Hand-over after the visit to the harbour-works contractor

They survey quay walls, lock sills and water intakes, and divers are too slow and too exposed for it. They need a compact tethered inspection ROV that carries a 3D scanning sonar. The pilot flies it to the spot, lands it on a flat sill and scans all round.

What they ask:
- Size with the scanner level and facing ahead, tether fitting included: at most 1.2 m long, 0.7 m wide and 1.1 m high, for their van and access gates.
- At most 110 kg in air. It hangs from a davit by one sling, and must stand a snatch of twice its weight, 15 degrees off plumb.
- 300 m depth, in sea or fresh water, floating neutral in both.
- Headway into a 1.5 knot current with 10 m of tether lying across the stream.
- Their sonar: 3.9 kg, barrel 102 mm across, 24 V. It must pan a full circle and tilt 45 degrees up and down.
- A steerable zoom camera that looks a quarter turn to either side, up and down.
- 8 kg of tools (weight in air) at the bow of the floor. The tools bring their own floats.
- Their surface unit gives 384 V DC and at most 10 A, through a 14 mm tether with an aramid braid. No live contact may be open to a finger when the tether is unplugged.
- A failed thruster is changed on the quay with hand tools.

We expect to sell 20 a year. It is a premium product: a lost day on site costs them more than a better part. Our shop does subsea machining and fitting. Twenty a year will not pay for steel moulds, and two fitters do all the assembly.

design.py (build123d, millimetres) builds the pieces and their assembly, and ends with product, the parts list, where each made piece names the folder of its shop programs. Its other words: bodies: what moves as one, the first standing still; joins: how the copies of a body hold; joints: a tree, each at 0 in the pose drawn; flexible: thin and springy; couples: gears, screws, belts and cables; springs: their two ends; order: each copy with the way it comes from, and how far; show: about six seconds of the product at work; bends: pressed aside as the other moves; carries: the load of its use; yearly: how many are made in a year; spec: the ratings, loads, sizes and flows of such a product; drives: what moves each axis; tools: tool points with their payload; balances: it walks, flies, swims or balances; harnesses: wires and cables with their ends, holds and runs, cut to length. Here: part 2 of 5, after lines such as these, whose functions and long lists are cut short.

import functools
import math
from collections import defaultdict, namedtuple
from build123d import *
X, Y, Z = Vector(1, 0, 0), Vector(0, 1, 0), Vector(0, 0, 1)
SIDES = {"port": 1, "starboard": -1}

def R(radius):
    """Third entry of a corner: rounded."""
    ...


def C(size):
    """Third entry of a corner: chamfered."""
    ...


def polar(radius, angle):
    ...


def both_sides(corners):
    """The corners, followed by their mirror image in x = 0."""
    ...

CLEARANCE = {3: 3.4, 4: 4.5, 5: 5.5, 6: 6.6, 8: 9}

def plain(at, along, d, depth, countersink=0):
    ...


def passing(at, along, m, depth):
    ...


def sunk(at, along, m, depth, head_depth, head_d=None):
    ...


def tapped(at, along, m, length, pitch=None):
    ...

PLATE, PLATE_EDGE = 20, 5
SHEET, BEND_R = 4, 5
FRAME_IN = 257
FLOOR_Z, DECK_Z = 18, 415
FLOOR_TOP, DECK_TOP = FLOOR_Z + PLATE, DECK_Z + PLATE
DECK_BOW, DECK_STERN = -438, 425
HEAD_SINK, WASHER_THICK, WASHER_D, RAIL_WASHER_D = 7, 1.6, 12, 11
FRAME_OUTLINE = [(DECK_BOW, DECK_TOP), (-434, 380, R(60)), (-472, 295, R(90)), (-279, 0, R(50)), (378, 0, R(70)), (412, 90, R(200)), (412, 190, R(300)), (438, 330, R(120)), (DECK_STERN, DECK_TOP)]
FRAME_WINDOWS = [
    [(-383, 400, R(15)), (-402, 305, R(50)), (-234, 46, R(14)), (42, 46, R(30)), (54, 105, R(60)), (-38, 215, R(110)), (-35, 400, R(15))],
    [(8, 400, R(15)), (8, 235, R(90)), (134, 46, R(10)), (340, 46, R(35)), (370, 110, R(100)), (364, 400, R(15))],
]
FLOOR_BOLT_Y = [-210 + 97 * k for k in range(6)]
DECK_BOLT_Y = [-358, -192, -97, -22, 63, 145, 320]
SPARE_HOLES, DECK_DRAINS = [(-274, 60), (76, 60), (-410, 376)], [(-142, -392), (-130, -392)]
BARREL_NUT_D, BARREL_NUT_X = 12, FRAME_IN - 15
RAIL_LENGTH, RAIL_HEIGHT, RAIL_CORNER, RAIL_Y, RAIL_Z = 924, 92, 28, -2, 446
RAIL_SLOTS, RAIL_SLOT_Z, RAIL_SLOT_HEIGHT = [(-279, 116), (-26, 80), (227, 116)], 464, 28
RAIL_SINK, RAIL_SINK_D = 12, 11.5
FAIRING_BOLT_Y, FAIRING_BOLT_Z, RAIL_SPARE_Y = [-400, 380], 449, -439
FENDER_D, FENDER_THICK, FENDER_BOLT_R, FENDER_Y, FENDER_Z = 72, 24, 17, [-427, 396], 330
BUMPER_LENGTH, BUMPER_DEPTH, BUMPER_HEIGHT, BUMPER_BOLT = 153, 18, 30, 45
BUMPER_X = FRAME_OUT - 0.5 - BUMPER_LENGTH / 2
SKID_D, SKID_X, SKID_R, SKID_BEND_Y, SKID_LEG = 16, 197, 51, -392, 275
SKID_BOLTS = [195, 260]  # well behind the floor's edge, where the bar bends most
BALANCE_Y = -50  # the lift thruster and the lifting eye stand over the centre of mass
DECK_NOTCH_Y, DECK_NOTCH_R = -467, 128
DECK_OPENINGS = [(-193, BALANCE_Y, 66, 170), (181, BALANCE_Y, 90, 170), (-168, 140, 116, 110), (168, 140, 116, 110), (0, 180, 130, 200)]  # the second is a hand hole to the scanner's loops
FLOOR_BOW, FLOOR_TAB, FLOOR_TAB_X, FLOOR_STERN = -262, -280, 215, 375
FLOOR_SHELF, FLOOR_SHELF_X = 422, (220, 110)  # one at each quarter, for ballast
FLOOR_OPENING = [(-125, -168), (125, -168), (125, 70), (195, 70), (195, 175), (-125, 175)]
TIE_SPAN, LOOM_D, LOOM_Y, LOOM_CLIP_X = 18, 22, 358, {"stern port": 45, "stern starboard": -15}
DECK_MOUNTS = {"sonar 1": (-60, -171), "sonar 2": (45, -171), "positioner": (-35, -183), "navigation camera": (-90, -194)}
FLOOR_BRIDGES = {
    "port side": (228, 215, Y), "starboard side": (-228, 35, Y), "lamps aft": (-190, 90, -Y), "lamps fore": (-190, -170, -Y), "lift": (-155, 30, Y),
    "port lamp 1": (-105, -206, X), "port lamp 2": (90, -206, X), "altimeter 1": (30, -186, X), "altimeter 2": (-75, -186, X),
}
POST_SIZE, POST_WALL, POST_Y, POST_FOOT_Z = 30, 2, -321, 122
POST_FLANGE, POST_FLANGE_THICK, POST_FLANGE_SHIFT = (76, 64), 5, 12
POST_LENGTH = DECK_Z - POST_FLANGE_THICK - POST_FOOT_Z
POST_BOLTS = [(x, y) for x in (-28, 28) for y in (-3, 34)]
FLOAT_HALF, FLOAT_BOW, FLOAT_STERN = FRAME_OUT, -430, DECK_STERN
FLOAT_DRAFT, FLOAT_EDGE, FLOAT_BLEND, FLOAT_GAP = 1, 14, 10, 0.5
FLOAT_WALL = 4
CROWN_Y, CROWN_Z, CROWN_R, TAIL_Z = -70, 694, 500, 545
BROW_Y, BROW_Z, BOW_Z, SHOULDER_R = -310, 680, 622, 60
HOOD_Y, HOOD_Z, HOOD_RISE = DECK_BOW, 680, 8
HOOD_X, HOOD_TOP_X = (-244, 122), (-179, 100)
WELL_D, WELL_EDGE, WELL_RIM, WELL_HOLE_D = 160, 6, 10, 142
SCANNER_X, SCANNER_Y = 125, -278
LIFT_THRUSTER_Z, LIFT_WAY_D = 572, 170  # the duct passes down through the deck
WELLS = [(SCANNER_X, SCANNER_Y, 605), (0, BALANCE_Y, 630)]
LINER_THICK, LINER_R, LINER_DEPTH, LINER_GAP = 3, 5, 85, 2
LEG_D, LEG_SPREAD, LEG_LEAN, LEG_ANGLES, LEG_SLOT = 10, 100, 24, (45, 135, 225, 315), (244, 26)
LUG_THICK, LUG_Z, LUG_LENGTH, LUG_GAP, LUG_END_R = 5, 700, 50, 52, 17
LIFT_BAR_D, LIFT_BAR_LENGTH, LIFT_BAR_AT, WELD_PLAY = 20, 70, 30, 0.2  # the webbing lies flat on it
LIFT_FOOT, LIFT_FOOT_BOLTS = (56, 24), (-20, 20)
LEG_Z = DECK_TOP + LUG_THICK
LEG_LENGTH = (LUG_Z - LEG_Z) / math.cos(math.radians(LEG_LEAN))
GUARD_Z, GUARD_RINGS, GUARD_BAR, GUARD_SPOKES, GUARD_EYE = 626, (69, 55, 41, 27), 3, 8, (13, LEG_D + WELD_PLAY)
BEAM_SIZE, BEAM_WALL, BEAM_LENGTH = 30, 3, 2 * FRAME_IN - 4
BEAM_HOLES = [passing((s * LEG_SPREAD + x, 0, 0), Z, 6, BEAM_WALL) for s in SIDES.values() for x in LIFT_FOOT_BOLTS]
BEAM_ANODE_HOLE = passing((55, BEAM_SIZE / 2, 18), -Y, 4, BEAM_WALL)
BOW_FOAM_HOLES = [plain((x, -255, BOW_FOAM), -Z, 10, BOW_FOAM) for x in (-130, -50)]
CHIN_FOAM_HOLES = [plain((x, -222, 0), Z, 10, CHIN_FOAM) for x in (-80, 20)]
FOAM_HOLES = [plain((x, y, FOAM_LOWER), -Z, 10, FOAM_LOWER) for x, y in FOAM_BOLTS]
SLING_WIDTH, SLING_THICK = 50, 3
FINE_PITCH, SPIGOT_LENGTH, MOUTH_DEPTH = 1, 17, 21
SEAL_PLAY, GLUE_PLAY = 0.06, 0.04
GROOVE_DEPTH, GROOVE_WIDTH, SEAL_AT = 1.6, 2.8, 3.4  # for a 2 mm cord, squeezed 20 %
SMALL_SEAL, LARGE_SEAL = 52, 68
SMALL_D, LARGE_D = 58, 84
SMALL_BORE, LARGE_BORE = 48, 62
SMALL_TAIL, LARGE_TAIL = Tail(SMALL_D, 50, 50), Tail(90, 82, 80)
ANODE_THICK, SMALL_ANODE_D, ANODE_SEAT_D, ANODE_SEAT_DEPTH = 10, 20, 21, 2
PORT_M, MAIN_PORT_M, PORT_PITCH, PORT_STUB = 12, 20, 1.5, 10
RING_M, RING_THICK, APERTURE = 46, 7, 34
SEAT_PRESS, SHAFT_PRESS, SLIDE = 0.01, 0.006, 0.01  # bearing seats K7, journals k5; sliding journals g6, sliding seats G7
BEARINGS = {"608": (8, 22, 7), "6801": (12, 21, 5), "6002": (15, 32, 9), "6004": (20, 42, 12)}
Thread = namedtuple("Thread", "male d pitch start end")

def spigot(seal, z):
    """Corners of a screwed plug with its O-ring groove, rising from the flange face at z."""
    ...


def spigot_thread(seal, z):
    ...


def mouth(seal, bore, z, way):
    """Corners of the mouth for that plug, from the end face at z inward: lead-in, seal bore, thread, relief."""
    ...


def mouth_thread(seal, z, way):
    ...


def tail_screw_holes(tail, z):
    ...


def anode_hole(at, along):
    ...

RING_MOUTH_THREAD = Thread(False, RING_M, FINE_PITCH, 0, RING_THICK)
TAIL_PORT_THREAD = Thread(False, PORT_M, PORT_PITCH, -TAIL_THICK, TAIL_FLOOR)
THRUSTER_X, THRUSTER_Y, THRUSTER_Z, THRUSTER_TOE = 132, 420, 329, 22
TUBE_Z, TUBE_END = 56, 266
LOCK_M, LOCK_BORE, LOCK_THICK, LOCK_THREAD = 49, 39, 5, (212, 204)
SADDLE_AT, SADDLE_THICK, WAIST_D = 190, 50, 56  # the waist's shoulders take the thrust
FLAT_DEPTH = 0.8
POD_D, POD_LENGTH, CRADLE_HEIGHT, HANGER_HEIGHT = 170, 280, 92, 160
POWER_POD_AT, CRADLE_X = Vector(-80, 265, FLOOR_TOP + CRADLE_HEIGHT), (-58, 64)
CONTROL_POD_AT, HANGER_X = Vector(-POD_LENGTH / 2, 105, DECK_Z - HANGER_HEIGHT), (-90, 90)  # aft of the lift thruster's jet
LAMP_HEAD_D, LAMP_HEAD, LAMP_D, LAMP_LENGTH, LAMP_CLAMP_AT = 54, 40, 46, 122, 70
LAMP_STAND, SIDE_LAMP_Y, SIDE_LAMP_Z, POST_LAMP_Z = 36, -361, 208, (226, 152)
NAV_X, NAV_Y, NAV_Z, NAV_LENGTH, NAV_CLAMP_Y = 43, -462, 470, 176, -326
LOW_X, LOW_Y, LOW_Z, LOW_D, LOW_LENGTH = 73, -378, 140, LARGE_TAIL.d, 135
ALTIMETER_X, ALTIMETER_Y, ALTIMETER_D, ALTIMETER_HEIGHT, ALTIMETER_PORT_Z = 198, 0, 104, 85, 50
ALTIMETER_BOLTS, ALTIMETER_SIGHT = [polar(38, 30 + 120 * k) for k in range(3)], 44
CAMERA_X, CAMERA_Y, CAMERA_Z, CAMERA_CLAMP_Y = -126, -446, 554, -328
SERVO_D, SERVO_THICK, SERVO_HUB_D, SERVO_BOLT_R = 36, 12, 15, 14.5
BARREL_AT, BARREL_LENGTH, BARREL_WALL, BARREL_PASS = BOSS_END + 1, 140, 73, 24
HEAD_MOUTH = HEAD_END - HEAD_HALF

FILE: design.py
BARREL_HOLES = [*(tapped((x, 0, BARREL_WALL), -Z, 3, 7) for x in (-SERVO_BOLT_R, SERVO_BOLT_R)), *tail_screw_holes(SMALL_TAIL, BARREL_LENGTH)]
BARREL_ANODE_HOLE = anode_hole((ANODE_SEAT_DEPTH - SMALL_D / 2, 0, 15), X)

# ---------------------------------------------------------------- Sizes: scanner (origin where the pan and tilt axes cross)

SCANNER_Z = 774
CROSS_SIZE, CROSS_D, CROSS_STBD, CROSS_PORT = 80, 96, -100, 70
CROSS_SOCKET = (-64, -12)
PAN_BARREL_LENGTH, NOSE_D, NOSE_THICK = 130, 80, 10
COMPENSATOR_D, COMPENSATOR_LENGTH, COMPENSATOR_FLANGE = 58, 62, 18
ARM_THICK, ARM_WIDTH, ARM_TOP, ARM_EDGE = 22, 46, 64, 3
ARM_X = CROSS_PORT + NOSE_THICK + 1
SONAR_Z, SONAR_D, SONAR_TAIL = 118, 102, 72
SONAR_Y = 12  # clamped this far aft in its collar, its head passes over the float and the lifting lug at every pan
SONAR_BACK, SONAR_SHOULDER, SONAR_NOSE, SONAR_HALF_WIDTH, SONAR_HALF_HEIGHT = -97, -124, -168, 64, 76
SONAR_WINDOW_WIDTH = 88
SONAR_WINDOW = [(-180, 70), (-122, 70), (-134, -6), (-158, -10), (-124, -70), (-180, -70)]
SONAR_NECK = [(0, SONAR_BACK), (63, SONAR_BACK), (63, -62, R(6)), (SONAR_D / 2, -40), (SONAR_D / 2, SONAR_TAIL, R(4)), (0, SONAR_TAIL)]
SONAR_SEAM_Y, SONAR_SCREWS = 54, [(SONAR_D / 2, 62, 12), (63, -88, 6)]  # radius, place and number of the screw heads
COLLAR_D, COLLAR_WIDTH, COLLAR_GAP, COLLAR_BOLT_X, COLLAR_BOLT_SEAT, SHELF_Z = 128, 38, 1, 57.5, 16, 49
# Inside the positioner
NECK_D, NECK_LENGTH, NECK_BORE, NECK_SEAL_D, PAN_ROOF = 22, 6, 16, 42, 8
NECK_BOLTS, NECK_DOWEL_R = [polar(15.5, 45 + 90 * k) for k in range(4)], 36  # the barrel is screwed on from inside its seal, and a dowel clocks it
OUTPUT_R, OUTPUT_SEAL, OUTPUT_END, OUTPUT_COLLAR = 9.99, (20, 30, 7), 27, 2
CROSS_PIN_D, CROSS_PIN_LENGTH = 5, 40  # takes the torque without play
OUTPUT_JOURNAL_R, NOSE_SEAT_R = (BEARINGS["6004"][0] + SHAFT_PRESS) / 2, (BEARINGS["6004"][1] - SEAT_PRESS) / 2
NOSE_DEPTH = 2 * BEARINGS["6004"][2]
TANG_D, TANG_LENGTH, OUTPUT_BOLT_R = 12, 14, 6
SOCKET_DEPTH = OUTPUT_END - NOSE_THICK - 1
ACTUATOR_D, ACTUATOR_LENGTH, ACTUATOR_FLANGE_D, ACTUATOR_FLANGE, ACTUATOR_HUB_D = 44, 72, 60, 5, 28
ACTUATOR_BOLTS = [polar(26, 45 + 90 * k) for k in range(4)]
# The compensator is filled to mid-stroke, which its stem shows. It gives or takes 23 ml, and its spring keeps the oil 0.1 to 0.35 bar over the sea.
PISTON_D, PISTON_STROKE, PISTON_BOSS_D, STEM_D, STEM_PLAY, DIAPHRAGM_WALL = 40, 15, 15, 8, 0.2, 0.8
CAN_FLOOR = 4 - COMPENSATOR_LENGTH
SPRING_D, SPRING_WIRE, SPRING_COILS, SPRING_FREE, SPRING_FITTED = 20, 1.6, 8, 66, 36
PISTON_BACK, PISTON_STOP, STEM_END, FOLD_Z = CAN_FLOOR + SPRING_FITTED, CAN_FLOOR + PISTON_STROKE, -COMPENSATOR_LENGTH - PISTON_STROKE, -PISTON_STROKE / 2 - 3
PEDESTAL_D, PEDESTAL_BORE, PEDESTAL_FOOT_D, PEDESTAL_FOOT, PEDESTAL_FLAT = 44, 30, 132, 10, 44
PEDESTAL_HEIGHT = SCANNER_Z - CROSS_SIZE / 2 - PAN_BARREL_LENGTH - NOSE_THICK - 1 - DECK_TOP
PEDESTAL_BOLTS, PEDESTAL_PINS, INSERT_D = [polar(56, a) for a in (60, 120, 240, 300)], [polar(56, a) for a in (90, 270)], 12
CROSS_SECTION = [(CROSS_D / 2, CROSS_STBD, C(2)), (CROSS_D / 2, CROSS_PORT, C(2)), *mouth(LARGE_SEAL, LARGE_BORE, CROSS_PORT, -1), *mouth(LARGE_SEAL, LARGE_BORE, CROSS_STBD, 1)[::-1]]
NECK_HOLE = plain((0, -CROSS_SIZE / 2, 0), Y, NECK_D, 13)
NECK_BOLT_HOLES = [tapped((x, -CROSS_SIZE / 2, z), Y, 4, 14) for x, z in NECK_BOLTS]
CROSS_DOWEL_HOLE = plain((0, -CROSS_SIZE / 2, NECK_DOWEL_R), Y, 3.1, 5.5)
CROSS_PORT_HOLE = tapped((CROSS_SOCKET[1], -CROSS_SIZE / 2, CROSS_SOCKET[0]), Y, PORT_M, 18, PORT_PITCH)
FILL_HOLE = tapped((CROSS_SIZE / 2, 0, -10), -X, PORT_M, 13, PORT_PITCH)
CROSS_ANODE_HOLE = anode_hole((CROSS_SIZE / 2, -16, -40), -X)
NECK_R = (NECK_D - SEAL_PLAY) / 2
PAN_BARREL_SECTION = [
    (LARGE_D / 2, 0, C(0.5)), (LARGE_D / 2, PAN_BARREL_LENGTH, C(1)), (NECK_R, PAN_BARREL_LENGTH), (NECK_R, PAN_BARREL_LENGTH + NECK_LENGTH, C(0.7)), (NECK_BORE / 2, PAN_BARREL_LENGTH + NECK_LENGTH),
    (NECK_BORE / 2, PAN_BARREL_LENGTH - PAN_ROOF), (LARGE_BORE / 2, PAN_BARREL_LENGTH - PAN_ROOF), *mouth(LARGE_SEAL, LARGE_BORE, 0, 1)[::-1],
]
ROOF_HOLES = [passing((x, y, PAN_BARREL_LENGTH), -Z, 4, PAN_ROOF) for x, y in NECK_BOLTS]
ROOF_DOWEL_HOLE = plain((NECK_DOWEL_R, 0, PAN_BARREL_LENGTH), -Z, 3, 8)
CLIP_STRIP, CLIP_WIDTH, CLIP_REACH = 0.8, 12, 18
TIE_MOUNT, TIE_MOUNT_FLOOR = (10, 15, 7), 2  # along the lead, across it, high
LEAD_MOUNTS = {"sonar": (12, 56), "positioner": (176, 26)}  # angle and height on the pan barrel
LEAD_MOUNT_HOLES = {name: tapped((*polar(LARGE_D / 2, angle), z), polar(-1, angle), 4, 6) for name, (angle, z) in LEAD_MOUNTS.items()}
NOSE_SECTION = [
    (OUTPUT_SEAL[1] / 2, -NOSE_THICK, C(0.5)), (NOSE_D / 2, -NOSE_THICK, C(1.5)), (NOSE_D / 2, 0), *spigot(LARGE_SEAL, 0), (ACTUATOR_FLANGE_D / 2, SPIGOT_LENGTH), (ACTUATOR_FLANGE_D / 2, NOSE_DEPTH),
    (NOSE_SEAT_R, NOSE_DEPTH, C(0.5)), (NOSE_SEAT_R, 0), (14, 0), (14, OUTPUT_SEAL[2] - NOSE_THICK), (OUTPUT_SEAL[1] / 2, OUTPUT_SEAL[2] - NOSE_THICK),
]
NOSE_HOLES = [tapped((x, y, NOSE_DEPTH), -Z, 3, 9) for x, y in ACTUATOR_BOLTS]
NOSE_SPANNER_HOLES = [plain((x, 0, -NOSE_THICK), Z, 6, 5) for x in (-28, 28)]
TANG_Z = NOSE_DEPTH + OUTPUT_COLLAR
OUTPUT_SECTION = [
    (0, -OUTPUT_END), (OUTPUT_R, -OUTPUT_END, C(0.8)), (OUTPUT_R, -2), (OUTPUT_JOURNAL_R, 0), (OUTPUT_JOURNAL_R, NOSE_DEPTH), (12.5, NOSE_DEPTH), (12.5, TANG_Z),
    (TANG_D / 2 - 0.02, TANG_Z), (TANG_D / 2 - 0.02, TANG_Z + TANG_LENGTH, C(0.6)), (0, TANG_Z + TANG_LENGTH),
]
OUTPUT_HOLES = [tapped((0, y, -OUTPUT_END), Z, 4, 12) for y in (-OUTPUT_BOLT_R, OUTPUT_BOLT_R)]
OUTPUT_PIN_HOLE = plain((OUTPUT_R, 0, SOCKET_DEPTH / 2 - OUTPUT_END), -X, CROSS_PIN_D, 2 * OUTPUT_R)
COMPENSATOR_SECTION = [
    (STEM_D / 2, -COMPENSATOR_LENGTH), (COMPENSATOR_D / 2, -COMPENSATOR_LENGTH, R(4)), (COMPENSATOR_D / 2, -COMPENSATOR_FLANGE), (NOSE_D / 2, -COMPENSATOR_FLANGE, C(2)), (NOSE_D / 2, 0), *spigot(LARGE_SEAL, 0),
    (SMALL_BORE / 2, SPIGOT_LENGTH, C(0.5)), (SMALL_BORE / 2, CAN_FLOOR), (STEM_D / 2, CAN_FLOOR),
]
FLOOD_HOLES = [plain((*polar(20, 90 * k), -COMPENSATOR_LENGTH), Z, 5, CAN_FLOOR + COMPENSATOR_LENGTH) for k in range(4)]
STEM_R, STEM_CENTRE = (STEM_D - STEM_PLAY) / 2, 3
PISTON_SECTION = [
    (0, STEM_END + STEM_CENTRE), (STEM_CENTRE / 2, STEM_END + STEM_CENTRE), (STEM_CENTRE / 2, STEM_END),
    (STEM_R, STEM_END, C(0.8)), (STEM_R, PISTON_STOP), (PISTON_BOSS_D / 2, PISTON_STOP, C(0.8)), (PISTON_BOSS_D / 2, PISTON_BACK), (PISTON_D / 2, PISTON_BACK, C(0.8)), (PISTON_D / 2, 0, R(3)), (0, 0),
]
PEDESTAL_WEB = PEDESTAL_HEIGHT - ARM_THICK
PEDESTAL_SECTION = [
    (PEDESTAL_BORE / 2, 0), (PEDESTAL_FOOT_D / 2, 0, C(0.5)), (PEDESTAL_FOOT_D / 2, PEDESTAL_FOOT, C(1)), (PEDESTAL_D / 2, PEDESTAL_FOOT, R(8)), (PEDESTAL_D / 2, PEDESTAL_HEIGHT, C(1)),
    (OUTPUT_SEAL[0] / 2, PEDESTAL_HEIGHT, C(0.5)), (OUTPUT_SEAL[0] / 2, PEDESTAL_HEIGHT - SOCKET_DEPTH), (0, PEDESTAL_HEIGHT - SOCKET_DEPTH), (0, PEDESTAL_WEB), (PEDESTAL_BORE / 2, PEDESTAL_WEB),
]
PEDESTAL_FOOT_HOLES = [passing((x, y, PEDESTAL_FOOT), -Z, 8, PEDESTAL_FOOT) for x, y in PEDESTAL_BOLTS]
PEDESTAL_WEB_HOLES = [passing((0, y, PEDESTAL_HEIGHT - SOCKET_DEPTH), -Z, 4, ARM_THICK - SOCKET_DEPTH) for y in (-OUTPUT_BOLT_R, OUTPUT_BOLT_R)]
PEDESTAL_PIN_HOLE = plain((PEDESTAL_D / 2, 0, PEDESTAL_HEIGHT - SOCKET_DEPTH / 2), -X, CROSS_PIN_D, PEDESTAL_D)
PEDESTAL_DOWEL_HOLES = [plain((x, y, 0), Z, 5, PEDESTAL_FOOT) for x, y in PEDESTAL_PINS]  # the scanner goes back on the same heading
PEDESTAL_ANODE_HOLE = tapped((45, 0, PEDESTAL_FOOT), -Z, 4, PEDESTAL_FOOT + 2)
ARM_HOLES = [
    *(passing((0, y, ARM_THICK), -Z, 4, ARM_THICK - SOCKET_DEPTH) for y in (-OUTPUT_BOLT_R, OUTPUT_BOLT_R)),
    *(sunk((x, (SHELF_Z + ARM_TOP) / 2, ARM_THICK), -Z, 5, ARM_THICK, 8) for x in (-10, 10)),
]
ARM_PIN_HOLE = plain((ARM_WIDTH / 2, 0, SOCKET_DEPTH / 2), -X, CROSS_PIN_D, ARM_WIDTH)
SHELF_OUTLINE = [
    (-COLLAR_D / 2, -COLLAR_GAP / 2), (-COLLAR_D / 2, SHELF_Z - SONAR_Z, R(20)), (ARM_X, SHELF_Z - SONAR_Z), (ARM_X, ARM_TOP - SONAR_Z), (COLLAR_D / 2, ARM_TOP - SONAR_Z, R(9)), (COLLAR_D / 2, -COLLAR_GAP / 2),
]
SHELF_HOLES = [
    *(tapped((x, -COLLAR_GAP / 2, 0), -Y, 5, 15) for x in (-COLLAR_BOLT_X, COLLAR_BOLT_X)),
    *(tapped((ARM_X, (SHELF_Z + ARM_TOP) / 2 - SONAR_Z, z), -X, 5, 14) for z in (-10, 10)),
]
COLLAR_HOLES = [sunk((x, 40, 0), -Y, 5, 40, 40 - COLLAR_BOLT_SEAT, 11) for x in (-COLLAR_BOLT_X, COLLAR_BOLT_X)]

# ---------------------------------------------------------------- Sizes: clamps and mounts (bore along z, foot toward -y)

Clamp = namedtuple("Clamp", "bore wall thick stand foot bolts tap_length")
CLAMP_PLAY, SLIT, EAR_WIDTH, EAR_HEIGHT, CLAMP_FILLET = 0.1, 2, 26, 13, 6.5
CAMERA_SADDLE = Clamp(SMALL_D, 8, 25, CAMERA_Z - DECK_TOP, (-32, 32), (-22, 22), 20)
NAV_SADDLE = Clamp(SMALL_D, 7, 20, NAV_Z - DECK_TOP, (0, 62), (34, 52), 19)
LOW_SADDLE = Clamp(LOW_D, 8, 20, LOW_X - POST_SIZE / 2, (26, 72), (48, 64), 16)
LAMP_CLAMP = Clamp(LAMP_D, 5, 20, LAMP_STAND, (-12, 12), (0,), 16)
# A thruster comes out from below when its cap is off. The saddle is edge on to the flow, and its two screws stand in line with the thrust.
SADDLE_STAND, SADDLE_R, SADDLE_HALF, SADDLE_WEB, SADDLE_FOOT, SADDLE_EAR = DECK_Z - THRUSTER_Z, WAIST_D / 2 + 5, 39, 20, 40, 13
SADDLE_BOLTS, SADDLE_NUT_AT, SADDLE_CAP_BOLTS = (-16, 16), 24, [(x, z) for x in (-33.5, 33.5) for z in (-15, 15)]
SADDLE_SIDE = [
    (SADDLE_FOOT / 2, -SADDLE_STAND), (SADDLE_FOOT / 2, 4 - SADDLE_STAND), (SADDLE_WEB / 2, 14 - SADDLE_STAND, R(9)), (SADDLE_WEB / 2, -SADDLE_R - 3, R(9)), (SADDLE_HALF, -17, R(3)), (SADDLE_HALF, -SLIT / 2),
]
SADDLE_FOOT_HOLES = [passing((0, -SADDLE_STAND, z), Y, 6, SADDLE_NUT_AT + 10) for z in SADDLE_BOLTS]
SADDLE_NUT_HOLES = [plain((SADDLE_WEB / 2, SADDLE_NUT_AT - SADDLE_STAND, z), -X, BARREL_NUT_D, SADDLE_WEB) for z in SADDLE_BOLTS]
SADDLE_EAR_HOLES = [tapped((x, -SLIT / 2, z), -Y, 5, 23) for x, z in SADDLE_CAP_BOLTS]
SADDLE_CAP_HOLES = [sunk((x, SADDLE_R, z), -Y, 5, SADDLE_R, SADDLE_R - SADDLE_EAR + 1) for x, z in SADDLE_CAP_BOLTS]
BRACKET_WIDTH, BRACKET_FOOT, BRACKET_LEG, BRACKET_BOLTS = 64, 64, 60, [(x, y) for x in (20, 54) for y in (-20, 20)]
BRACKET_LEG_HOLES = [passing((SHEET, 0, DECK_Z - LIFT_THRUSTER_Z + SADDLE_AT + z), -X, 6, SHEET) for z in SADDLE_BOLTS]
BRACKET_HOLES = [passing((x, y, SHEET), -Z, 6, SHEET) for x, y in BRACKET_BOLTS] + BRACKET_LEG_HOLES
# A pod comes out when its two straps are off. The straps lean away from the other pod, so that their screws and a key pass it.
CRADLE_HALF, CRADLE_FOOT, CRADLE_HORN, STRAP_WALL, STRAP_EAR, STRAP_BOLT, STRAP_LEAN = 104, 72, 28, 11, 46, 95, 25
CRADLE_BOLTS, HANGER_BOLTS, HANGER_LEG, HANGER_ARCH = (-62, 62), (-62, 24), 28, -104
STRAP_PLACE = Rot(0, 0, -STRAP_LEAN)


def leaning(x, y):
    return tuple((STRAP_PLACE * Pos(x, y)).position)[:2]


HORNS = [(*leaning(x, y), *rest) for x, y, *rest in both_sides([(-CRADLE_HALF, -CRADLE_HORN, R(20)), (-CRADLE_HALF, -SLIT / 2)])]
CRADLE_OUTLINE = [*HORNS, *both_sides([(CRADLE_FOOT, -CRADLE_HEIGHT)])]
AFT_LEG, FORE_LEG = ((x - HANGER_LEG / 2, x + HANGER_LEG / 2) for x in HANGER_BOLTS)
HANGER_OUTLINE = [
    *HORNS, (FORE_LEG[1], HANGER_ARCH, R(20)), *((x, -HANGER_HEIGHT) for x in FORE_LEG[::-1]), *((x, HANGER_ARCH, R(20)) for x in (FORE_LEG[0], AFT_LEG[1])),
    *((x, -HANGER_HEIGHT) for x in AFT_LEG[::-1]), (AFT_LEG[0], -85, R(40)),
]
CRADLE_HOLES, HANGER_HOLES = (
    [*(tapped((x, -height, 0), Y, 6, 20) for x in bolts), *(tapped(leaning(x, -SLIT / 2), leaning(0, -1), 6, 20) for x in (-STRAP_BOLT, STRAP_BOLT))]
    for height, bolts in ((CRADLE_HEIGHT, CRADLE_BOLTS), (HANGER_HEIGHT, HANGER_BOLTS))
)
STRAP_HOLES = [passing((x, STRAP_EAR, 0), -Y, 6, STRAP_EAR) for x in (-STRAP_BOLT, STRAP_BOLT)]
# The tether's braid is potted in a termination between two cheeks, on the centre line and in the plane of the thrust.
TETHER_D, TOW_Y, TERMINATION, RESTRICTOR, TERMINATION_BOLTS = 14, 370, (36, 56, 28), 130, (-17, 17)
TOW_WIDTH, TOW_FOOT, TOW_LEG, TOW_BOLTS = 90, 36, SADDLE_STAND + TERMINATION[2] / 2, [(18, -35), (18, 35)]
TOW_LEG_HOLES = [passing((SHEET, y, SADDLE_STAND), -X, 6, SHEET) for y in TERMINATION_BOLTS]
TOW_HOLES = [passing((x, y, SHEET), -Z, 6, SHEET) for x, y in TOW_BOLTS] + TOW_LEG_HOLES
TERMINATION_HOLES = [tapped((s * TERMINATION[0] / 2, y, 0), -s * X, 6, 11) for s in (1, -1) for y in TERMINATION_BOLTS]
# Ballast is stacked from above on studs at the bow and at each quarter, which set weight, pitch and roll. A plate weighs 0.24 kg in water.
BALLAST_SIZE, BALLAST_BOW_Y, BALLAST_STERN_Y = (100, 44, 8), -238, 398
BALLAST_STATIONS = {(-30, BALLAST_BOW_Y): 6, (-165, BALLAST_STERN_Y): 6, (165, BALLAST_STERN_Y): 1}  # plates in sea water; in fresh water four stay, at the starboard quarter


def pinch_hole(clamp):
    return passing((EAR_WIDTH / 2, clamp.bore / 2 + clamp.wall + EAR_HEIGHT - 6, 0), -X, 5, EAR_WIDTH / 2)


def clamp_holes(clamp):
    pinch = pinch_hole(clamp)
    return [tapped(pinch.at, -X, 5, EAR_WIDTH + 2), pinch, *(tapped((x, -clamp.stand, 0), Y, 6, clamp.tap_length) for x in clamp.bolts)]


def facing(at, z_dir, x_dir=None):
    return Plane(at, x_dir=x_dir, z_dir=z_dir).location


def footed(at, axis, foot):
    """The place of a clamp with its bore along axis and its foot toward foot."""
    return facing(at, axis, Vector(axis).cross(foot))


def foot_bolts(clamp, place):
    return [(place * Pos(x, -clamp.stand, 0)).position for x in clamp.bolts]


def leg_radius(z):
    """From the lift thruster's axis to the middle of a lifting leg at that height."""
    return math.hypot(LEG_SPREAD, LEG_SPREAD) - (z - LEG_Z) * math.tan(math.radians(LEG_LEAN))


# The x of a thruster points away from its saddle's foot.
THRUSTERS = {
    f"{end} {side}": facing((sx * THRUSTER_X, sy * THRUSTER_Y, THRUSTER_Z), (sx * math.sin(math.radians(THRUSTER_TOE)), -sy * math.cos(math.radians(THRUSTER_TOE)), 0), -Z)
    for end, sy in (("bow", -1), ("stern", 1)) for side, sx in SIDES.items()
}
LIFT_THRUSTER = facing((0, BALANCE_Y, LIFT_THRUSTER_Z), -Z, X)
SADDLE_PLACE = Pos(0, 0, SADDLE_AT) * Rot(0, 0, -90)
CAMERA_SADDLE_PLACE = footed((CAMERA_X, CAMERA_CLAMP_Y, CAMERA_Z), Y, -Z)
NAV_SADDLE_PLACE = footed((NAV_X, NAV_CLAMP_Y, NAV_Z), Y, -Z)
LOW_SADDLE_PLACE = footed((LOW_X, POST_Y, LOW_Z), Y, -X)
BRACKET_PLACE = facing((-SADDLE_STAND, BALANCE_Y, DECK_Z), -Z, -X)
LIFT_BAR_PLACE = facing((0, 0, LIFT_BAR_AT), Y)
BEAM_PLACES = [facing((0, BALANCE_Y + s * LEG_SPREAD, DECK_Z), -Z, s * X) for s in (1, -1)]
TOW_PLACES = [facing((s * TERMINATION[0] / 2, TOW_Y, DECK_Z), -Z, s * X) for s in SIDES.values()]
TOW_POINT = Vector(0, TOW_Y, THRUSTER_Z)

# ---------------------------------------------------------------- Holes of the plates (each lies on z = 0; side plates have x aft, y up)

FRAME_HOLES = [
    *(passing((y, FLOOR_Z + PLATE / 2, PLATE), -Z, 6, PLATE) for y in FLOOR_BOLT_Y),
    *(passing((y, DECK_Z + PLATE / 2, PLATE), -Z, 6, PLATE) for y in DECK_BOLT_Y),
    *(passing((y, z, PLATE), -Z, 6, PLATE) for y, z in [*SPARE_HOLES, (SIDE_LAMP_Y, SIDE_LAMP_Z)]),
    *(passing((y, FENDER_Z + s * FENDER_BOLT_R, PLATE), -Z, 6, PLATE) for y in FENDER_Y for s in (1, -1)),
    *(tapped((y + s * FENDER_BOLT_R, FENDER_Z, PLATE), -Z, 5, PLATE + 2) for y in FENDER_Y for s in (1, -1)),
]
RAIL_DECK_HOLES = [sunk((y, DECK_Z + PLATE / 2, PLATE), -Z, 6, PLATE, RAIL_SINK, RAIL_SINK_D) for y in DECK_BOLT_Y]
RAIL_FAIRING_HOLES = [sunk((y, FAIRING_BOLT_Z, PLATE), -Z, 6, PLATE, RAIL_SINK, RAIL_SINK_D) for y in FAIRING_BOLT_Y]
RAIL_HOLES = [*RAIL_DECK_HOLES, *RAIL_FAIRING_HOLES, sunk((RAIL_SPARE_Y, FAIRING_BOLT_Z, PLATE), -Z, 6, PLATE, RAIL_SINK, RAIL_SINK_D)]
FENDER_SECTION = [(0, 0), (FENDER_D / 2, 0, C(0.5)), (FENDER_D / 2, FENDER_THICK, R(PLATE_EDGE)), (0, FENDER_THICK)]
FENDER_FACE_HOLES = [sunk((x, 0, FENDER_THICK), -Z, 5, FENDER_THICK, 10) for x in (-FENDER_BOLT_R, FENDER_BOLT_R)]
FENDER_BACK_HOLES = [tapped((0, y, 0), Z, 6, 16.5) for y in (-FENDER_BOLT_R, FENDER_BOLT_R)]
BUMPER_SECTION = [(0, -BUMPER_HEIGHT / 2), (0, BUMPER_HEIGHT / 2), (-BUMPER_DEPTH, BUMPER_HEIGHT / 2, R(7)), (-BUMPER_DEPTH, -BUMPER_HEIGHT / 2, R(7))]
BUMPER_HOLES = [sunk((x, -BUMPER_DEPTH, 0), Y, 5, BUMPER_DEPTH, 9) for x in (-BUMPER_BOLT, BUMPER_BOLT)]
SKID_HOLES = [tapped((x, y, SKID_D / 2), -Z, 6, SKID_D + 2) for x in (-SKID_R, SKID_R) for y in SKID_BOLTS]
# Each screw of the post clamps one wall of the tube, and is reached through the other.
POST_SEATS = [*((-1, z - POST_FOOT_Z) for z in POST_LAMP_Z), *((1, LOW_Z + x - POST_FOOT_Z) for x in LOW_SADDLE.bolts)]
POST_HOLES = [passing((s * (POST_SIZE / 2 - POST_WALL), 0, z), s * X, 6, 2 * POST_WALL) for s, z in POST_SEATS]
POST_KEY_HOLES = [plain((-s * POST_SIZE / 2, 0, z), s * X, 11, 2 * POST_WALL) for s, z in POST_SEATS]


def under_wide_washers(points, way):
    """Sunk for a screw with a wide washer, which spreads its load on the plastic."""
    return [sunk((p.X, p.Y, PLATE if way == -Z else 0), way, 6, PLATE, HEAD_SINK + 1.5, 18.5) for p in points]


def placed(place, points):
    return [(place * Pos(*at)).position for at in points]


def from_below(points):
    return [sunk((p.X, p.Y, 0), Z, 6, PLATE, HEAD_SINK) for p in points]


def tie_holes(bridges):
    """Two holes at each place; a cable tie goes round the bridge between them."""
    return [passing(Vector(x, y, PLATE) + Z.cross(along) * side * TIE_SPAN / 2, -Z, 6, PLATE) for x, y, along in bridges.values() for side in (1, -1)]


def barrel_nut_holes(bolt_y):
    return [plain((s * BARREL_NUT_X, y, PLATE), -Z, BARREL_NUT_D, PLATE) for s in SIDES.values() for y in bolt_y]


DECK_THRUSTER_HOLES = {name: under_wide_washers(placed(place * SADDLE_PLACE, (hole.at for hole in SADDLE_FOOT_HOLES)), -Z) for name, place in THRUSTERS.items()}

DECK_POD_HOLES = under_wide_washers([Vector(x, CONTROL_POD_AT.Y - y) for x in HANGER_X for y in HANGER_BOLTS], -Z)
DECK_SADDLE_HOLES = from_below([*foot_bolts(CAMERA_SADDLE, CAMERA_SADDLE_PLACE), *foot_bolts(NAV_SADDLE, NAV_SADDLE_PLACE)])
DECK_BEAM_HOLES = [[passing((p.X, p.Y, PLATE), -Z, 6, PLATE) for p in placed(place, (hole.at for hole in BEAM_HOLES))] for place in BEAM_PLACES]
DECK_TOW_HOLES = [under_wide_washers(placed(place, TOW_BOLTS), -Z) for place in TOW_PLACES]
DECK_BRACKET_HOLES = under_wide_washers(placed(BRACKET_PLACE, BRACKET_BOLTS), -Z)
DECK_INSERT_HOLES = [plain((SCANNER_X + x, SCANNER_Y + y, 0), Z, INSERT_D, PLATE) for x, y in PEDESTAL_BOLTS]
DECK_DOWEL_HOLES = [plain((SCANNER_X + x, SCANNER_Y + y, PLATE), -Z, 5.1, PLATE) for x, y in PEDESTAL_PINS]
DECK_MOUNT_HOLES = {name: tapped((x, y, PLATE), -Z, 4, PLATE + 2) for name, (x, y) in DECK_MOUNTS.items()}
DECK_TAPPED_HOLES = [
    *(tapped((x, POST_Y + y, PLATE), -Z, 6, PLATE + 2) for x, y in POST_BOLTS),
    *(tapped((x, y, PLATE), -Z, 8, PLATE + 3) for x, y, _ in (hole.at for hole in FOAM_HOLES + BOW_FOAM_HOLES + CHIN_FOAM_HOLES)),
    *DECK_MOUNT_HOLES.values(),
]
DECK_EDGE_HOLES = [
    *(passing((s * FRAME_IN, y, PLATE / 2), -s * X, 6, 26) for s in SIDES.values() for y in DECK_BOLT_Y),
    *(tapped((s * BUMPER_X + x, DECK_BOW, PLATE / 2), Y, 5, 19) for s in SIDES.values() for x in (-BUMPER_BOLT, BUMPER_BOLT)),
]
DECK_FACE_HOLES = [
    *(hole for holes in (*DECK_THRUSTER_HOLES.values(), *DECK_BEAM_HOLES, *DECK_TOW_HOLES) for hole in holes),
    *DECK_BRACKET_HOLES, *DECK_POD_HOLES, *DECK_SADDLE_HOLES, *DECK_INSERT_HOLES, *barrel_nut_holes(DECK_BOLT_Y), *(passing((x, y, PLATE), -Z, 6, PLATE) for x, y in DECK_DRAINS),
]
FLOOR_SKID_HOLES = [passing((s * SKID_X + h.at.X, SKID_BEND_Y + h.at.Y, PLATE), -Z, 6, PLATE) for s in SIDES.values() for h in SKID_HOLES]
FLOOR_POD_HOLES = from_below([Vector(x, POWER_POD_AT.Y + y) for x in CRADLE_X for y in CRADLE_BOLTS])
FLOOR_ALTIMETER_HOLES = from_below([Vector(ALTIMETER_X + x, ALTIMETER_Y + y) for x, y in ALTIMETER_BOLTS])
FLOOR_FACE_HOLES = [*FLOOR_SKID_HOLES, *FLOOR_POD_HOLES, *FLOOR_ALTIMETER_HOLES, *barrel_nut_holes(FLOOR_BOLT_Y), *tie_holes(FLOOR_BRIDGES)]
FLOOR_BALLAST_HOLES = [tapped((x, y, 0), Z, 8, PLATE + 3) for x, y in BALLAST_STATIONS]
FLOOR_CLIP_HOLES = {name: tapped((x, LOOM_Y - CLIP_REACH, PLATE), -Z, 4, PLATE + 2) for name, x in LOOM_CLIP_X.items()}
FLOOR_TAPPED_HOLES = [*FLOOR_BALLAST_HOLES, *FLOOR_CLIP_HOLES.values()]
FLOOR_EDGE_HOLES = [passing((s * FRAME_IN, y, PLATE / 2), -s * X, 6, 26) for s in SIDES.values() for y in FLOOR_BOLT_Y]

# Threads cut on the lathe.
THREADS = {
    "Barrier cup": [spigot_thread(SMALL_SEAL, TUBE_Z)],
    "Motor tube": [mouth_thread(SMALL_SEAL, TUBE_Z, 1), Thread(False, LOCK_M, FINE_PITCH, *LOCK_THREAD)],
    "Lock ring": [Thread(True, LOCK_M, FINE_PITCH, 0, LOCK_THICK)],
    "Small tail cap": [TAIL_PORT_THREAD],
    "Navigation tail cap": [TAIL_PORT_THREAD],
    "Large tail cap": [TAIL_PORT_THREAD],
    "Window ring": [Thread(True, RING_M, FINE_PITCH, 0, RING_THICK)],
    "Lamp body": [RING_MOUTH_THREAD],
    "Navigation camera body": [RING_MOUTH_THREAD],
    "Camera head": [mouth_thread(LARGE_SEAL, HEAD_MOUTH, 1)],
    "Camera head lid": [spigot_thread(LARGE_SEAL, HEAD_MOUTH)],
    "Cross housing": [mouth_thread(LARGE_SEAL, CROSS_PORT, -1), mouth_thread(LARGE_SEAL, CROSS_STBD, 1)],
    "Pan barrel": [mouth_thread(LARGE_SEAL, 0, 1)],
    "Drive nose": [spigot_thread(LARGE_SEAL, 0)],
    "Compensator can": [spigot_thread(LARGE_SEAL, 0)],
}

SLING_Z = LUG_Z + LIFT_BAR_AT
SLING_BIGHT = [(30, 0), (20, 1.5), *(polar(LIFT_BAR_D / 2 + SLING_THICK / 2 + 0.1, angle) for angle in range(45, 316, 30)), (20, -4), (30, -8)]
SLING_PATH = [
    ((900, 520, 29), (0, 0, 1)), ((870, 400, 16), (0.8, -0.45, 0.4)), ((780, 320, 10), (0.3, -0.9, -0.2)), ((660, 290, 7), (0, -0.9, 0)), ((550, 283, 12), (-0.1, -0.9, 0.25)), ((440, 300, 22), (-0.2, -0.9, 0.2)),
    ((365, 330, 75), (-0.3, -0.9, 0.2)), ((340, 342, 170), (-0.4, -0.9, 0)), ((336, 348, 280), (0, -1, 0)), ((335, 356, 400), (-0.2, -0.9, 0)), ((324, 320, 510), (-0.1, -0.9, -0.3)),
    ((298, 245, 603), (0.1, -0.8, -0.4)), ((255, 190, 642), (0.2, -0.7, -0.6)), ((195, 122, 664), (0.2, -0.3, -1)), ((120, 42, 689), (0.2, -0.3, -1)), ((88, BALANCE_Y + 42, SLING_Z - 15), (0.4, -0.6, -0.7)),
    ((56, BALANCE_Y + 12, SLING_Z - 3), (0.3, -0.9, -0.3)), *(((x, BALANCE_Y, SLING_Z + z), (0, -1, 0)) for x, z in SLING_BIGHT),
    ((50, BALANCE_Y + 16, SLING_Z - 17), (0.3, -0.9, -0.3)), ((76, BALANCE_Y + 56, SLING_Z - 30), (0.3, -0.5, -0.8)),
    ((112, 72, 683), (0.1, -0.2, -1)), ((182, 168, 652), (0.2, -0.3, -1)), ((240, 238, 626), (0.2, -0.7, -0.6)), ((290, 305, 572), (0.1, -0.8, -0.4)), ((310, 372, 490), (0, -0.9, -0.4)),
    ((314, 414, 390), (0, -1, 0)), ((307, 424, 270), (0, -1, 0)), ((290, 455, 150), (0, -1, -0.2)), ((300, 520, 55), (0.2, -0.9, -0.3)), ((370, 520, 12), (-0.2, -1, 0)),
    ((483, 487, 11), (0, -0.9, -0.3)), ((616, 521, 15), (0.4, -0.8, -0.4)), ((710, 600, 14), (0.5, -0.8, -0.3)), ((835, 625, 15), (-0.4, -0.9, 0)),
]


# ---------------------------------------------------------------- Features


def outline(corners, plane=Plane.XY, inset=0):
    """A sketch through the corners, each rounded or chamfered as its third entry says."""
    with BuildSketch() as sketch:
        with BuildLine():
            Polyline(*(corner[:2] for corner in corners), close=True)
        make_face()
        for u, v, (treat, size) in (corner for corner in corners if len(corner) == 3):
            treat(sketch.vertices().sort_by_distance((u, v, 0))[0], size)
        if inset:
            offset(amount=-inset)
    face = sketch.face()
    return plane * (face if face.normal_at().Z > 0 else -face)


def turned(corners):
    revolve(outline(corners, Plane.XZ), Axis.Z)


def rod(d, z0, z1, at=Location(), mode=Mode.ADD):
    with Locations(at * Pos(0, 0, (z0 + z1) / 2)):
        Cylinder(d / 2, abs(z1 - z0), mode=mode)


def bore(d, z0, z1, at=Location()):
    rod(d, z0, z1, at, Mode.SUBTRACT)


def block(x, y, z, mode=Mode.ADD):
    with Locations(Pos(*(sum(span) / 2 for span in (x, y, z)))):
        Box(*(abs(b - a) for a, b in (x, y, z)), mode=mode)


def hexagon(across, z0, z1, mode=Mode.ADD):
    extrude(outline([polar(across / math.sqrt(3), 60 * k) for k in range(6)], Plane.XY.offset(z0)), z1 - z0, mode=mode)


def sleeve(inner, outer, z0, z1, edge=0.3):
    turned([(inner / 2, z0, C(edge)), (outer / 2, z0, C(edge)), (outer / 2, z1, C(edge)), (inner / 2, z1, C(edge))])


def flat(radius, depth, z0, z1):
    """A driving flat on the +x side of a shaft."""
    block((radius - depth, radius + 1), (-radius, radius), (z0, z1), Mode.SUBTRACT)


def flat_in_bore(d, z0, z1):
    """The matching flat of a D bore."""
    half = math.sqrt(FLAT_DEPTH * (d - FLAT_DEPTH))
    block((d / 2 - FLAT_DEPTH + 0.02, d / 2 + 0.1), (-half, half), (z0, z1))


def face_groove(d, at, width=GROOVE_WIDTH, depth=GROOVE_DEPTH):
    """For an O-ring in the face whose normal is the z of at."""
    inner, outer = (d - width) / 2, (d + width) / 2
    section = outline([(inner, 0), (inner, -depth), (outer, -depth), (outer, 0)], Plane.XZ)
    revolve(at * section, Axis.Z.located(at), mode=Mode.SUBTRACT)


@functools.cache
def drill_body(d, depth, tap, pitch, tap_depth, head_d, head_depth, countersink):
    top = [(d / 2, 0)]
    if tap:
        top = [(tap / 2, 0), (tap / 2, tap_depth), (d / 2, tap_depth)]
    if head_d:
        top = [(head_d / 2, 0), (head_d / 2, head_depth), (d / 2, head_depth)]
    if countersink:
        top = [(countersink / 2, 0), (d / 2, (countersink - d) / 2)]
    return Solid.revolve(outline([(0, 0), *top, (d / 2, depth), (0, depth + 0.3 * d)], Plane.XZ), 360, Axis.Z)


def drill(holes):
    add([facing(hole.at, hole.along) * drill_body(*hole[2:]) for hole in holes], mode=Mode.SUBTRACT)


def lathe_piece(section, holes=()):
    with BuildPart() as piece:
        turned(section)
        if holes:
            drill(holes)
    return piece.part


def with_anode_seat(section, hole, holes):
    """A turned tube with a spot face for its anode."""
    with BuildPart() as piece:
        turned(section)
        bore(ANODE_SEAT_D, 0, ANODE_THICK, facing(hole.at, -hole.along))
        drill([hole, *holes])
    return piece.part


BEND_REACH = BEND_R + SHEET


def bent_foot(start, end, foot):
    """A square bend with its heel on the y axis from start to end, and its foot along +x."""
    knee = [(0, 0, R(BEND_REACH)), (BEND_REACH + 1, 0), (BEND_REACH + 1, SHEET), (SHEET, SHEET, R(BEND_R)), (SHEET, BEND_REACH + 1), (0, BEND_REACH + 1)]
    extrude(outline(knee, Plane.XZ.offset(-end)), end - start)
    extrude(outline([(BEND_REACH, start), *foot, (BEND_REACH, end)]), SHEET)


def bent_angle(width, foot, leg):
    """Sheet with one square bend: the foot along +x, the leg along +z."""
    bent_foot(-width / 2, width / 2, foot)
    extrude(outline([(width / 2, BEND_REACH), *leg, (-width / 2, BEND_REACH)], Plane.YZ), SHEET)


def band(sections, run=None):
    """An endless strip through cross-sections of four corners."""
    edges = [Edge.make_spline(list(points), periodic=True, parameters=run) for points in zip(*sections)]
    add(Solid(Shell([Face.make_surface_from_curves(edges[k - 1], edges[k]) for k in range(4)])))


# ---------------------------------------------------------------- Frame


def make_side_frame():
    with BuildPart() as frame:
        extrude(outline(FRAME_OUTLINE), PLATE)
        for window in FRAME_WINDOWS:
            extrude(outline(window), PLATE, mode=Mode.SUBTRACT)
        fillet([edge for edge in frame.edges().filter_by(Plane.XY) if edge.center().Y < DECK_TOP - 1], PLATE_EDGE)
        drill(FRAME_HOLES)
    return frame.part


def make_port_rail():
    with BuildPart() as rail:
        with BuildSketch():
            with Locations((RAIL_Y, RAIL_Z)):
                RectangleRounded(RAIL_LENGTH, RAIL_HEIGHT, RAIL_CORNER)
            for y, length in RAIL_SLOTS:
                with Locations((y, RAIL_SLOT_Z)):
                    SlotOverall(length, RAIL_SLOT_HEIGHT, mode=Mode.SUBTRACT)
        extrude(amount=PLATE)
        fillet(rail.edges().group_by(Axis.Z)[-1], PLATE_EDGE)
        drill(RAIL_HOLES)
    return rail.part


def make_starboard_rail():
    with BuildPart() as rail:
        add(make_port_rail())
        mirror(about=Plane.YZ, mode=Mode.REPLACE)
    return rail.part


def make_deck():
    with BuildPart() as deck:
        extrude(outline([(-FRAME_IN, DECK_BOW), (FRAME_IN, DECK_BOW), (FRAME_IN, DECK_STERN), (-FRAME_IN, DECK_STERN)]), PLATE)
        with BuildSketch():
            with Locations((0, DECK_NOTCH_Y)):
                Circle(DECK_NOTCH_R)
            with Locations((0, BALANCE_Y)):
                Circle(LIFT_WAY_D / 2)
            for x, y, width, length in DECK_OPENINGS:
                with Locations((x, y)):
                    RectangleRounded(width, length, 25)
        extrude(amount=PLATE, mode=Mode.SUBTRACT)
        drill(DECK_FACE_HOLES + DECK_TAPPED_HOLES + DECK_DOWEL_HOLES)
        drill(DECK_EDGE_HOLES)
    return deck.part


def make_floor():
    port_half = [(FLOOR_TAB_X - 12, FLOOR_BOW, R(10)), (FLOOR_TAB_X, FLOOR_TAB, R(10)), (FRAME_IN, FLOOR_TAB), (FRAME_IN, FLOOR_STERN)]
    port_half += [*((x, FLOOR_SHELF, R(10)) for x in FLOOR_SHELF_X), (FLOOR_SHELF_X[1], FLOOR_STERN, R(10))]
    with BuildPart() as floor:
        extrude(outline(both_sides(port_half)), PLATE)
        extrude(outline([(x, y, R(25)) for x, y in FLOOR_OPENING]), PLATE, mode=Mode.SUBTRACT)
        bore(ALTIMETER_SIGHT, 0, PLATE, Pos(ALTIMETER_X, ALTIMETER_Y))
        drill(FLOOR_FACE_HOLES + FLOOR_TAPPED_HOLES)
        drill(FLOOR_EDGE_HOLES)
    return floor.part


def make_fender():
    return lathe_piece(FENDER_SECTION, FENDER_FACE_HOLES + FENDER_BACK_HOLES)


def make_bumper():
    with BuildPart() as bumper:
        extrude(outline(BUMPER_SECTION, Plane.YZ), BUMPER_LENGTH / 2, both=True)
        drill(BUMPER_HOLES)
    return bumper.part


def make_skid():
    with BuildPart() as skid:
        with BuildLine():
            Line((SKID_R, SKID_LEG), (SKID_R, 0))
            ThreePointArc((SKID_R, 0), (0, -SKID_R), (-SKID_R, 0))
            Line((-SKID_R, 0), (-SKID_R, SKID_LEG))
        with BuildSketch(Plane((SKID_R, SKID_LEG, 0), x_dir=X, z_dir=Y)):
            Circle(SKID_D / 2)
        sweep()
        chamfer(skid.edges().group_by(Axis.Y)[-1], 1)
        drill(SKID_HOLES)
    return skid.part


def make_post():
    with BuildPart() as post:
        with BuildSketch():
            RectangleRounded(POST_SIZE, POST_SIZE, POST_WALL + 1)
            RectangleRounded(POST_SIZE - 2 * POST_WALL, POST_SIZE - 2 * POST_WALL, 1, mode=Mode.SUBTRACT)
        extrude(amount=POST_LENGTH)
        drill(POST_KEY_HOLES + POST_HOLES)
    return post.part


def make_post_flange():
    with BuildPart() as flange:
        with BuildSketch():
            with Locations((0, POST_FLANGE_SHIFT)):
                RectangleRounded(*POST_FLANGE, 8)
            with Locations(*POST_BOLTS):
                Circle(CLEARANCE[6] / 2, mode=Mode.SUBTRACT)
        extrude(amount=POST_FLANGE_THICK)
    return flange.part


def make_lifting_lug():
    inner, outer, top = LUG_GAP / 2, LUG_GAP / 2 + LUG_THICK, LIFT_BAR_AT + LUG_END_R
    with BuildPart() as lug:
        extrude(outline(both_sides([(outer, 0, R(BEND_R + LUG_THICK)), (outer, top), (inner, top), (inner, LUG_THICK, R(BEND_R))]), Plane.YZ), LUG_LENGTH / 2, both=True)
        fillet(lug.edges().filter_by(Axis.Y).group_by(Axis.Z)[-1], LUG_END_R)
        bore(LIFT_BAR_D + WELD_PLAY, -outer, outer, LIFT_BAR_PLACE)
    return lug.part


def make_lifting_bar():
    with BuildPart() as bar:
        rod(LIFT_BAR_D, -LIFT_BAR_LENGTH / 2, LIFT_BAR_LENGTH / 2)
    return bar.part


def make_lifting_leg():
    level = Plane(Rot(0, LEG_LEAN, 0)).z_dir
    with BuildPart() as leg:
        rod(LEG_D, -LEG_D, LEG_LENGTH + LEG_D)
        split(bisect_by=Plane((0, 0, 0), z_dir=level))
        split(bisect_by=Plane((0, 0, LEG_LENGTH), z_dir=-level))
    return leg.part


def make_lifting_foot():
    with BuildPart() as foot:
        with BuildSketch():
            RectangleRounded(*LIFT_FOOT, 6)
            with Locations(*((x, 0) for x in LIFT_FOOT_BOLTS)):
                Circle(CLEARANCE[6] / 2, mode=Mode.SUBTRACT)
        extrude(amount=LUG_THICK)
    return foot.part


def make_thruster_guard():
    with BuildPart() as guard:
        with BuildSketch():
            for radius in GUARD_RINGS:
                Circle(radius)
                Circle(radius - GUARD_BAR, mode=Mode.SUBTRACT)
            for k in range(GUARD_SPOKES // 2):
                Rectangle(2 * GUARD_RINGS[0] - GUARD_BAR, GUARD_BAR, rotation=360 * k / GUARD_SPOKES)
            with PolarLocations(leg_radius(GUARD_Z + SHEET / 2), len(LEG_ANGLES), LEG_ANGLES[0]):
                Rectangle(*(size + 2 * GUARD_BAR for size in GUARD_EYE))
                SlotOverall(*GUARD_EYE, mode=Mode.SUBTRACT)
        extrude(amount=SHEET)
    return guard.part


def make_cross_beam():
    half = BEAM_SIZE / 2
    with BuildPart() as beam:
        extrude(outline(both_sides([(half, 0), (half, BEAM_SIZE), (half - BEAM_WALL, BEAM_SIZE), (half - BEAM_WALL, BEAM_WALL)]), Plane.YZ), BEAM_LENGTH / 2, both=True)
        drill([*BEAM_HOLES, BEAM_ANODE_HOLE])
    return beam.part


def make_thruster_bracket():
    half = BRACKET_WIDTH / 2
    with BuildPart() as bracket:
        bent_angle(BRACKET_WIDTH, [(BRACKET_FOOT, -half, R(6)), (BRACKET_FOOT, half, R(6))], both_sides([(half, 24, R(6)), (14, BRACKET_LEG, R(6))]))
        drill(BRACKET_HOLES)
    return bracket.part


def make_tow_cheek():
    half = TOW_WIDTH / 2
    with BuildPart() as cheek:
        bent_angle(TOW_WIDTH, [(TOW_FOOT, -half, R(6)), (TOW_FOOT, half, R(6))], both_sides([(half, 24, R(6)), (TERMINATION[1] / 2, TOW_LEG, R(6))]))
        drill(TOW_HOLES)
    return cheek.part


def make_ballast_plate():
    with BuildPart() as plate:
        with BuildSketch():
            RectangleRounded(*BALLAST_SIZE[:2], 8)
            Circle(CLEARANCE[8] / 2, mode=Mode.SUBTRACT)
        extrude(amount=BALLAST_SIZE[2])
    return plate.part


def clamp_blank(clamp):
    """Ring, foot and ears, before the slit and the screw holes."""
    outer, (left, right) = clamp.bore / 2 + clamp.wall, clamp.foot
    top = outer + EAR_HEIGHT
    shoulder = [R(4)] if right > outer else []
    with BuildPart() as blank:
        with BuildSketch() as plan:
            Circle(outer)
            add(outline([(left, -clamp.stand), (right, -clamp.stand), (right, -8, *shoulder), (left, -8, *shoulder)]))
            add(outline([(-EAR_WIDTH / 2, 0), (EAR_WIDTH / 2, 0), (EAR_WIDTH / 2, top, R(1)), (-EAR_WIDTH / 2, top, R(1))]))
            split(bisect_by=Plane((0, -clamp.stand, 0), z_dir=Y))
            roots = [v for v in plan.vertices() if abs(math.hypot(v.X, v.Y) - outer) < 0.01 and 0.01 < abs(v.Y) and v.Y > 0.01 - clamp.stand]
            fillet(roots, CLAMP_FILLET)
            Circle((clamp.bore + CLAMP_PLAY) / 2, mode=Mode.SUBTRACT)
        extrude(amount=clamp.thick / 2, both=True)
    return blank.part


def slit_clamp(clamp):
    with BuildPart() as piece:
        add(clamp_blank(clamp))
        block((-SLIT / 2, SLIT / 2), (0, clamp.bore / 2 + clamp.wall + EAR_HEIGHT), (-clamp.thick, clamp.thick), Mode.SUBTRACT)
        for hole in clamp_holes(clamp):
            drill([hole])
    return piece.part


def make_thruster_saddle():
    with BuildPart() as saddle:
        extrude(outline(both_sides(SADDLE_SIDE)), SADDLE_THICK / 2, both=True)
        bore(WAIST_D, -SADDLE_THICK, SADDLE_THICK)
        drill(SADDLE_NUT_HOLES + SADDLE_EAR_HOLES)
        drill(SADDLE_FOOT_HOLES)
    return saddle.part


def make_saddle_cap():
    with BuildPart() as cap:
        with BuildSketch() as plan:
            Circle(SADDLE_R)
            Rectangle(2 * SADDLE_HALF, 2 * SADDLE_EAR)
            split(bisect_by=Plane((0, SLIT / 2, 0), z_dir=Y))
            fillet([v for v in plan.vertices() if abs(v.X) < SADDLE_R], 9)
            Circle(WAIST_D / 2, mode=Mode.SUBTRACT)
        extrude(amount=SADDLE_THICK / 2, both=True)
        drill(SADDLE_CAP_HOLES)
    return cap.part


def pod_seat(corners, holes):
    with BuildPart() as seat:
        extrude(outline(corners), PLATE / 2, both=True)
        bore(POD_D, -PLATE, PLATE)
        drill(holes)
    return seat.part


def make_pod_cradle():
    return pod_seat(CRADLE_OUTLINE, CRADLE_HOLES)


def make_pod_hanger():
    return pod_seat(HANGER_OUTLINE, HANGER_HOLES)


def make_pod_strap():
    with BuildPart() as strap:
        with BuildSketch() as plan:
            Circle(POD_D / 2 + STRAP_WALL)
            RectangleRounded(2 * CRADLE_HALF, 2 * STRAP_EAR, 2)
            split(bisect_by=Plane((0, SLIT / 2, 0), z_dir=Y))
            fillet([v for v in plan.vertices() if v.Y > SLIT and abs(v.X) < STRAP_BOLT], CLAMP_FILLET)
            Circle(POD_D / 2, mode=Mode.SUBTRACT)
        extrude(amount=PLATE / 2, both=True)
        drill(STRAP_HOLES)
    return strap.part


def make_camera_saddle():
    return slit_clamp(CAMERA_SADDLE)


def make_navigation_saddle():
    return slit_clamp(NAV_SADDLE)


def make_low_camera_saddle():
    return slit_clamp(LOW_SADDLE)


def make_lamp_clamp():
    return slit_clamp(LAMP_CLAMP)


# ---------------------------------------------------------------- Float


def lean(z):
    return (z - DECK_TOP) * math.tan(math.radians(FLOAT_DRAFT))


@functools.cache
def float_body(inset):
    """The float as one solid: hull, camera hood and two wells. With an inset, the room inside the fairing."""
    low, top = DECK_TOP - 2 * FLOAT_EDGE, CROWN_Z + 2 * FLOAT_EDGE
    hull_side = [(FLOAT_BOW + lean(low), low), (FLOAT_STERN - lean(low), low), (FLOAT_STERN - lean(TAIL_Z), TAIL_Z), (CROWN_Y, CROWN_Z, R(CROWN_R)), (FLOAT_BOW + lean(HOOD_Z), HOOD_Z + 2)]
    hull_front = [(lean(low) - FLOAT_HALF, low), (FLOAT_HALF - lean(low), low), (FLOAT_HALF - lean(top), top), (lean(top) - FLOAT_HALF, top)]
    with BuildPart() as hull:
        extrude(outline(hull_side, Plane.YZ, FLOAT_EDGE), FLOAT_HALF, both=True)
        extrude(outline(hull_front, Plane.XZ, FLOAT_EDGE), RAIL_LENGTH / 2, both=True, mode=Mode.INTERSECT)
        fillet([e for e in hull.edges() if abs(e.center().X) > FLOAT_HALF / 2 and e.bounding_box().min.Z > DECK_TOP], SHOULDER_R - FLOAT_EDGE)
        split(bisect_by=Plane((0, FLOAT_BOW, BOW_Z), z_dir=(0, BROW_Z - BOW_Z, FLOAT_BOW - BROW_Y)).offset(FLOAT_EDGE))
        offset(amount=FLOAT_EDGE - inset)
    (left, right), ridge = HOOD_X, HOOD_Z + HOOD_RISE + 2
    hood_side = [(HOOD_Y + lean(low), low), (CROWN_Y, low), (CROWN_Y, HOOD_Z + HOOD_RISE), (HOOD_Y + lean(HOOD_Z), HOOD_Z)]
    hood_front = [(left + lean(low), low), (right - lean(low), low), (right - lean(BOW_Z), BOW_Z), (HOOD_TOP_X[1], ridge), (HOOD_TOP_X[0], ridge), (left + lean(BOW_Z), BOW_Z)]
    with BuildPart() as hood:
        extrude(outline(hood_side, Plane.YZ, FLOAT_EDGE), FLOAT_HALF, both=True)
        extrude(outline(hood_front, Plane.XZ, FLOAT_EDGE), RAIL_LENGTH / 2, both=True, mode=Mode.INTERSECT)
        offset(amount=FLOAT_EDGE - inset)
    with BuildPart() as body:
        add(hull.part)
        add(hood.part)
        fillet(body.edges(Select.NEW), FLOAT_BLEND + inset)
        r = WELL_D / 2 + inset
        for x, y, floor in WELLS:
            well = outline([(0, floor - inset), (r - 2, floor - inset, R(WELL_EDGE + inset)), (r + 1, top), (0, top)], Plane((x, y, 0), x_dir=X, z_dir=-Y))
            revolve(well, Axis((x, y, 0), Z), mode=Mode.SUBTRACT)
            fillet(body.edges(Select.NEW), WELL_RIM - inset)
        split(bisect_by=Plane.XY.offset(DECK_TOP - inset))
    return body.part


def bow_opening(corners):
    a, b, c, d = corners
    return outline([(a[0], a[1] - PLATE, R(LINER_R)), a, (*b, R(LINER_R)), (*c, R(LINER_R)), (d[0], d[1] - PLATE, R(LINER_R))], Plane.XZ.offset(-HOOD_Y))


FAIRING_HOLES = [plain((s * FLOAT_HALF, y, FAIRING_BOLT_Z), -s * X, 8, 2 * FLOAT_WALL) for s in SIDES.values() for y in FAIRING_BOLT_Y]
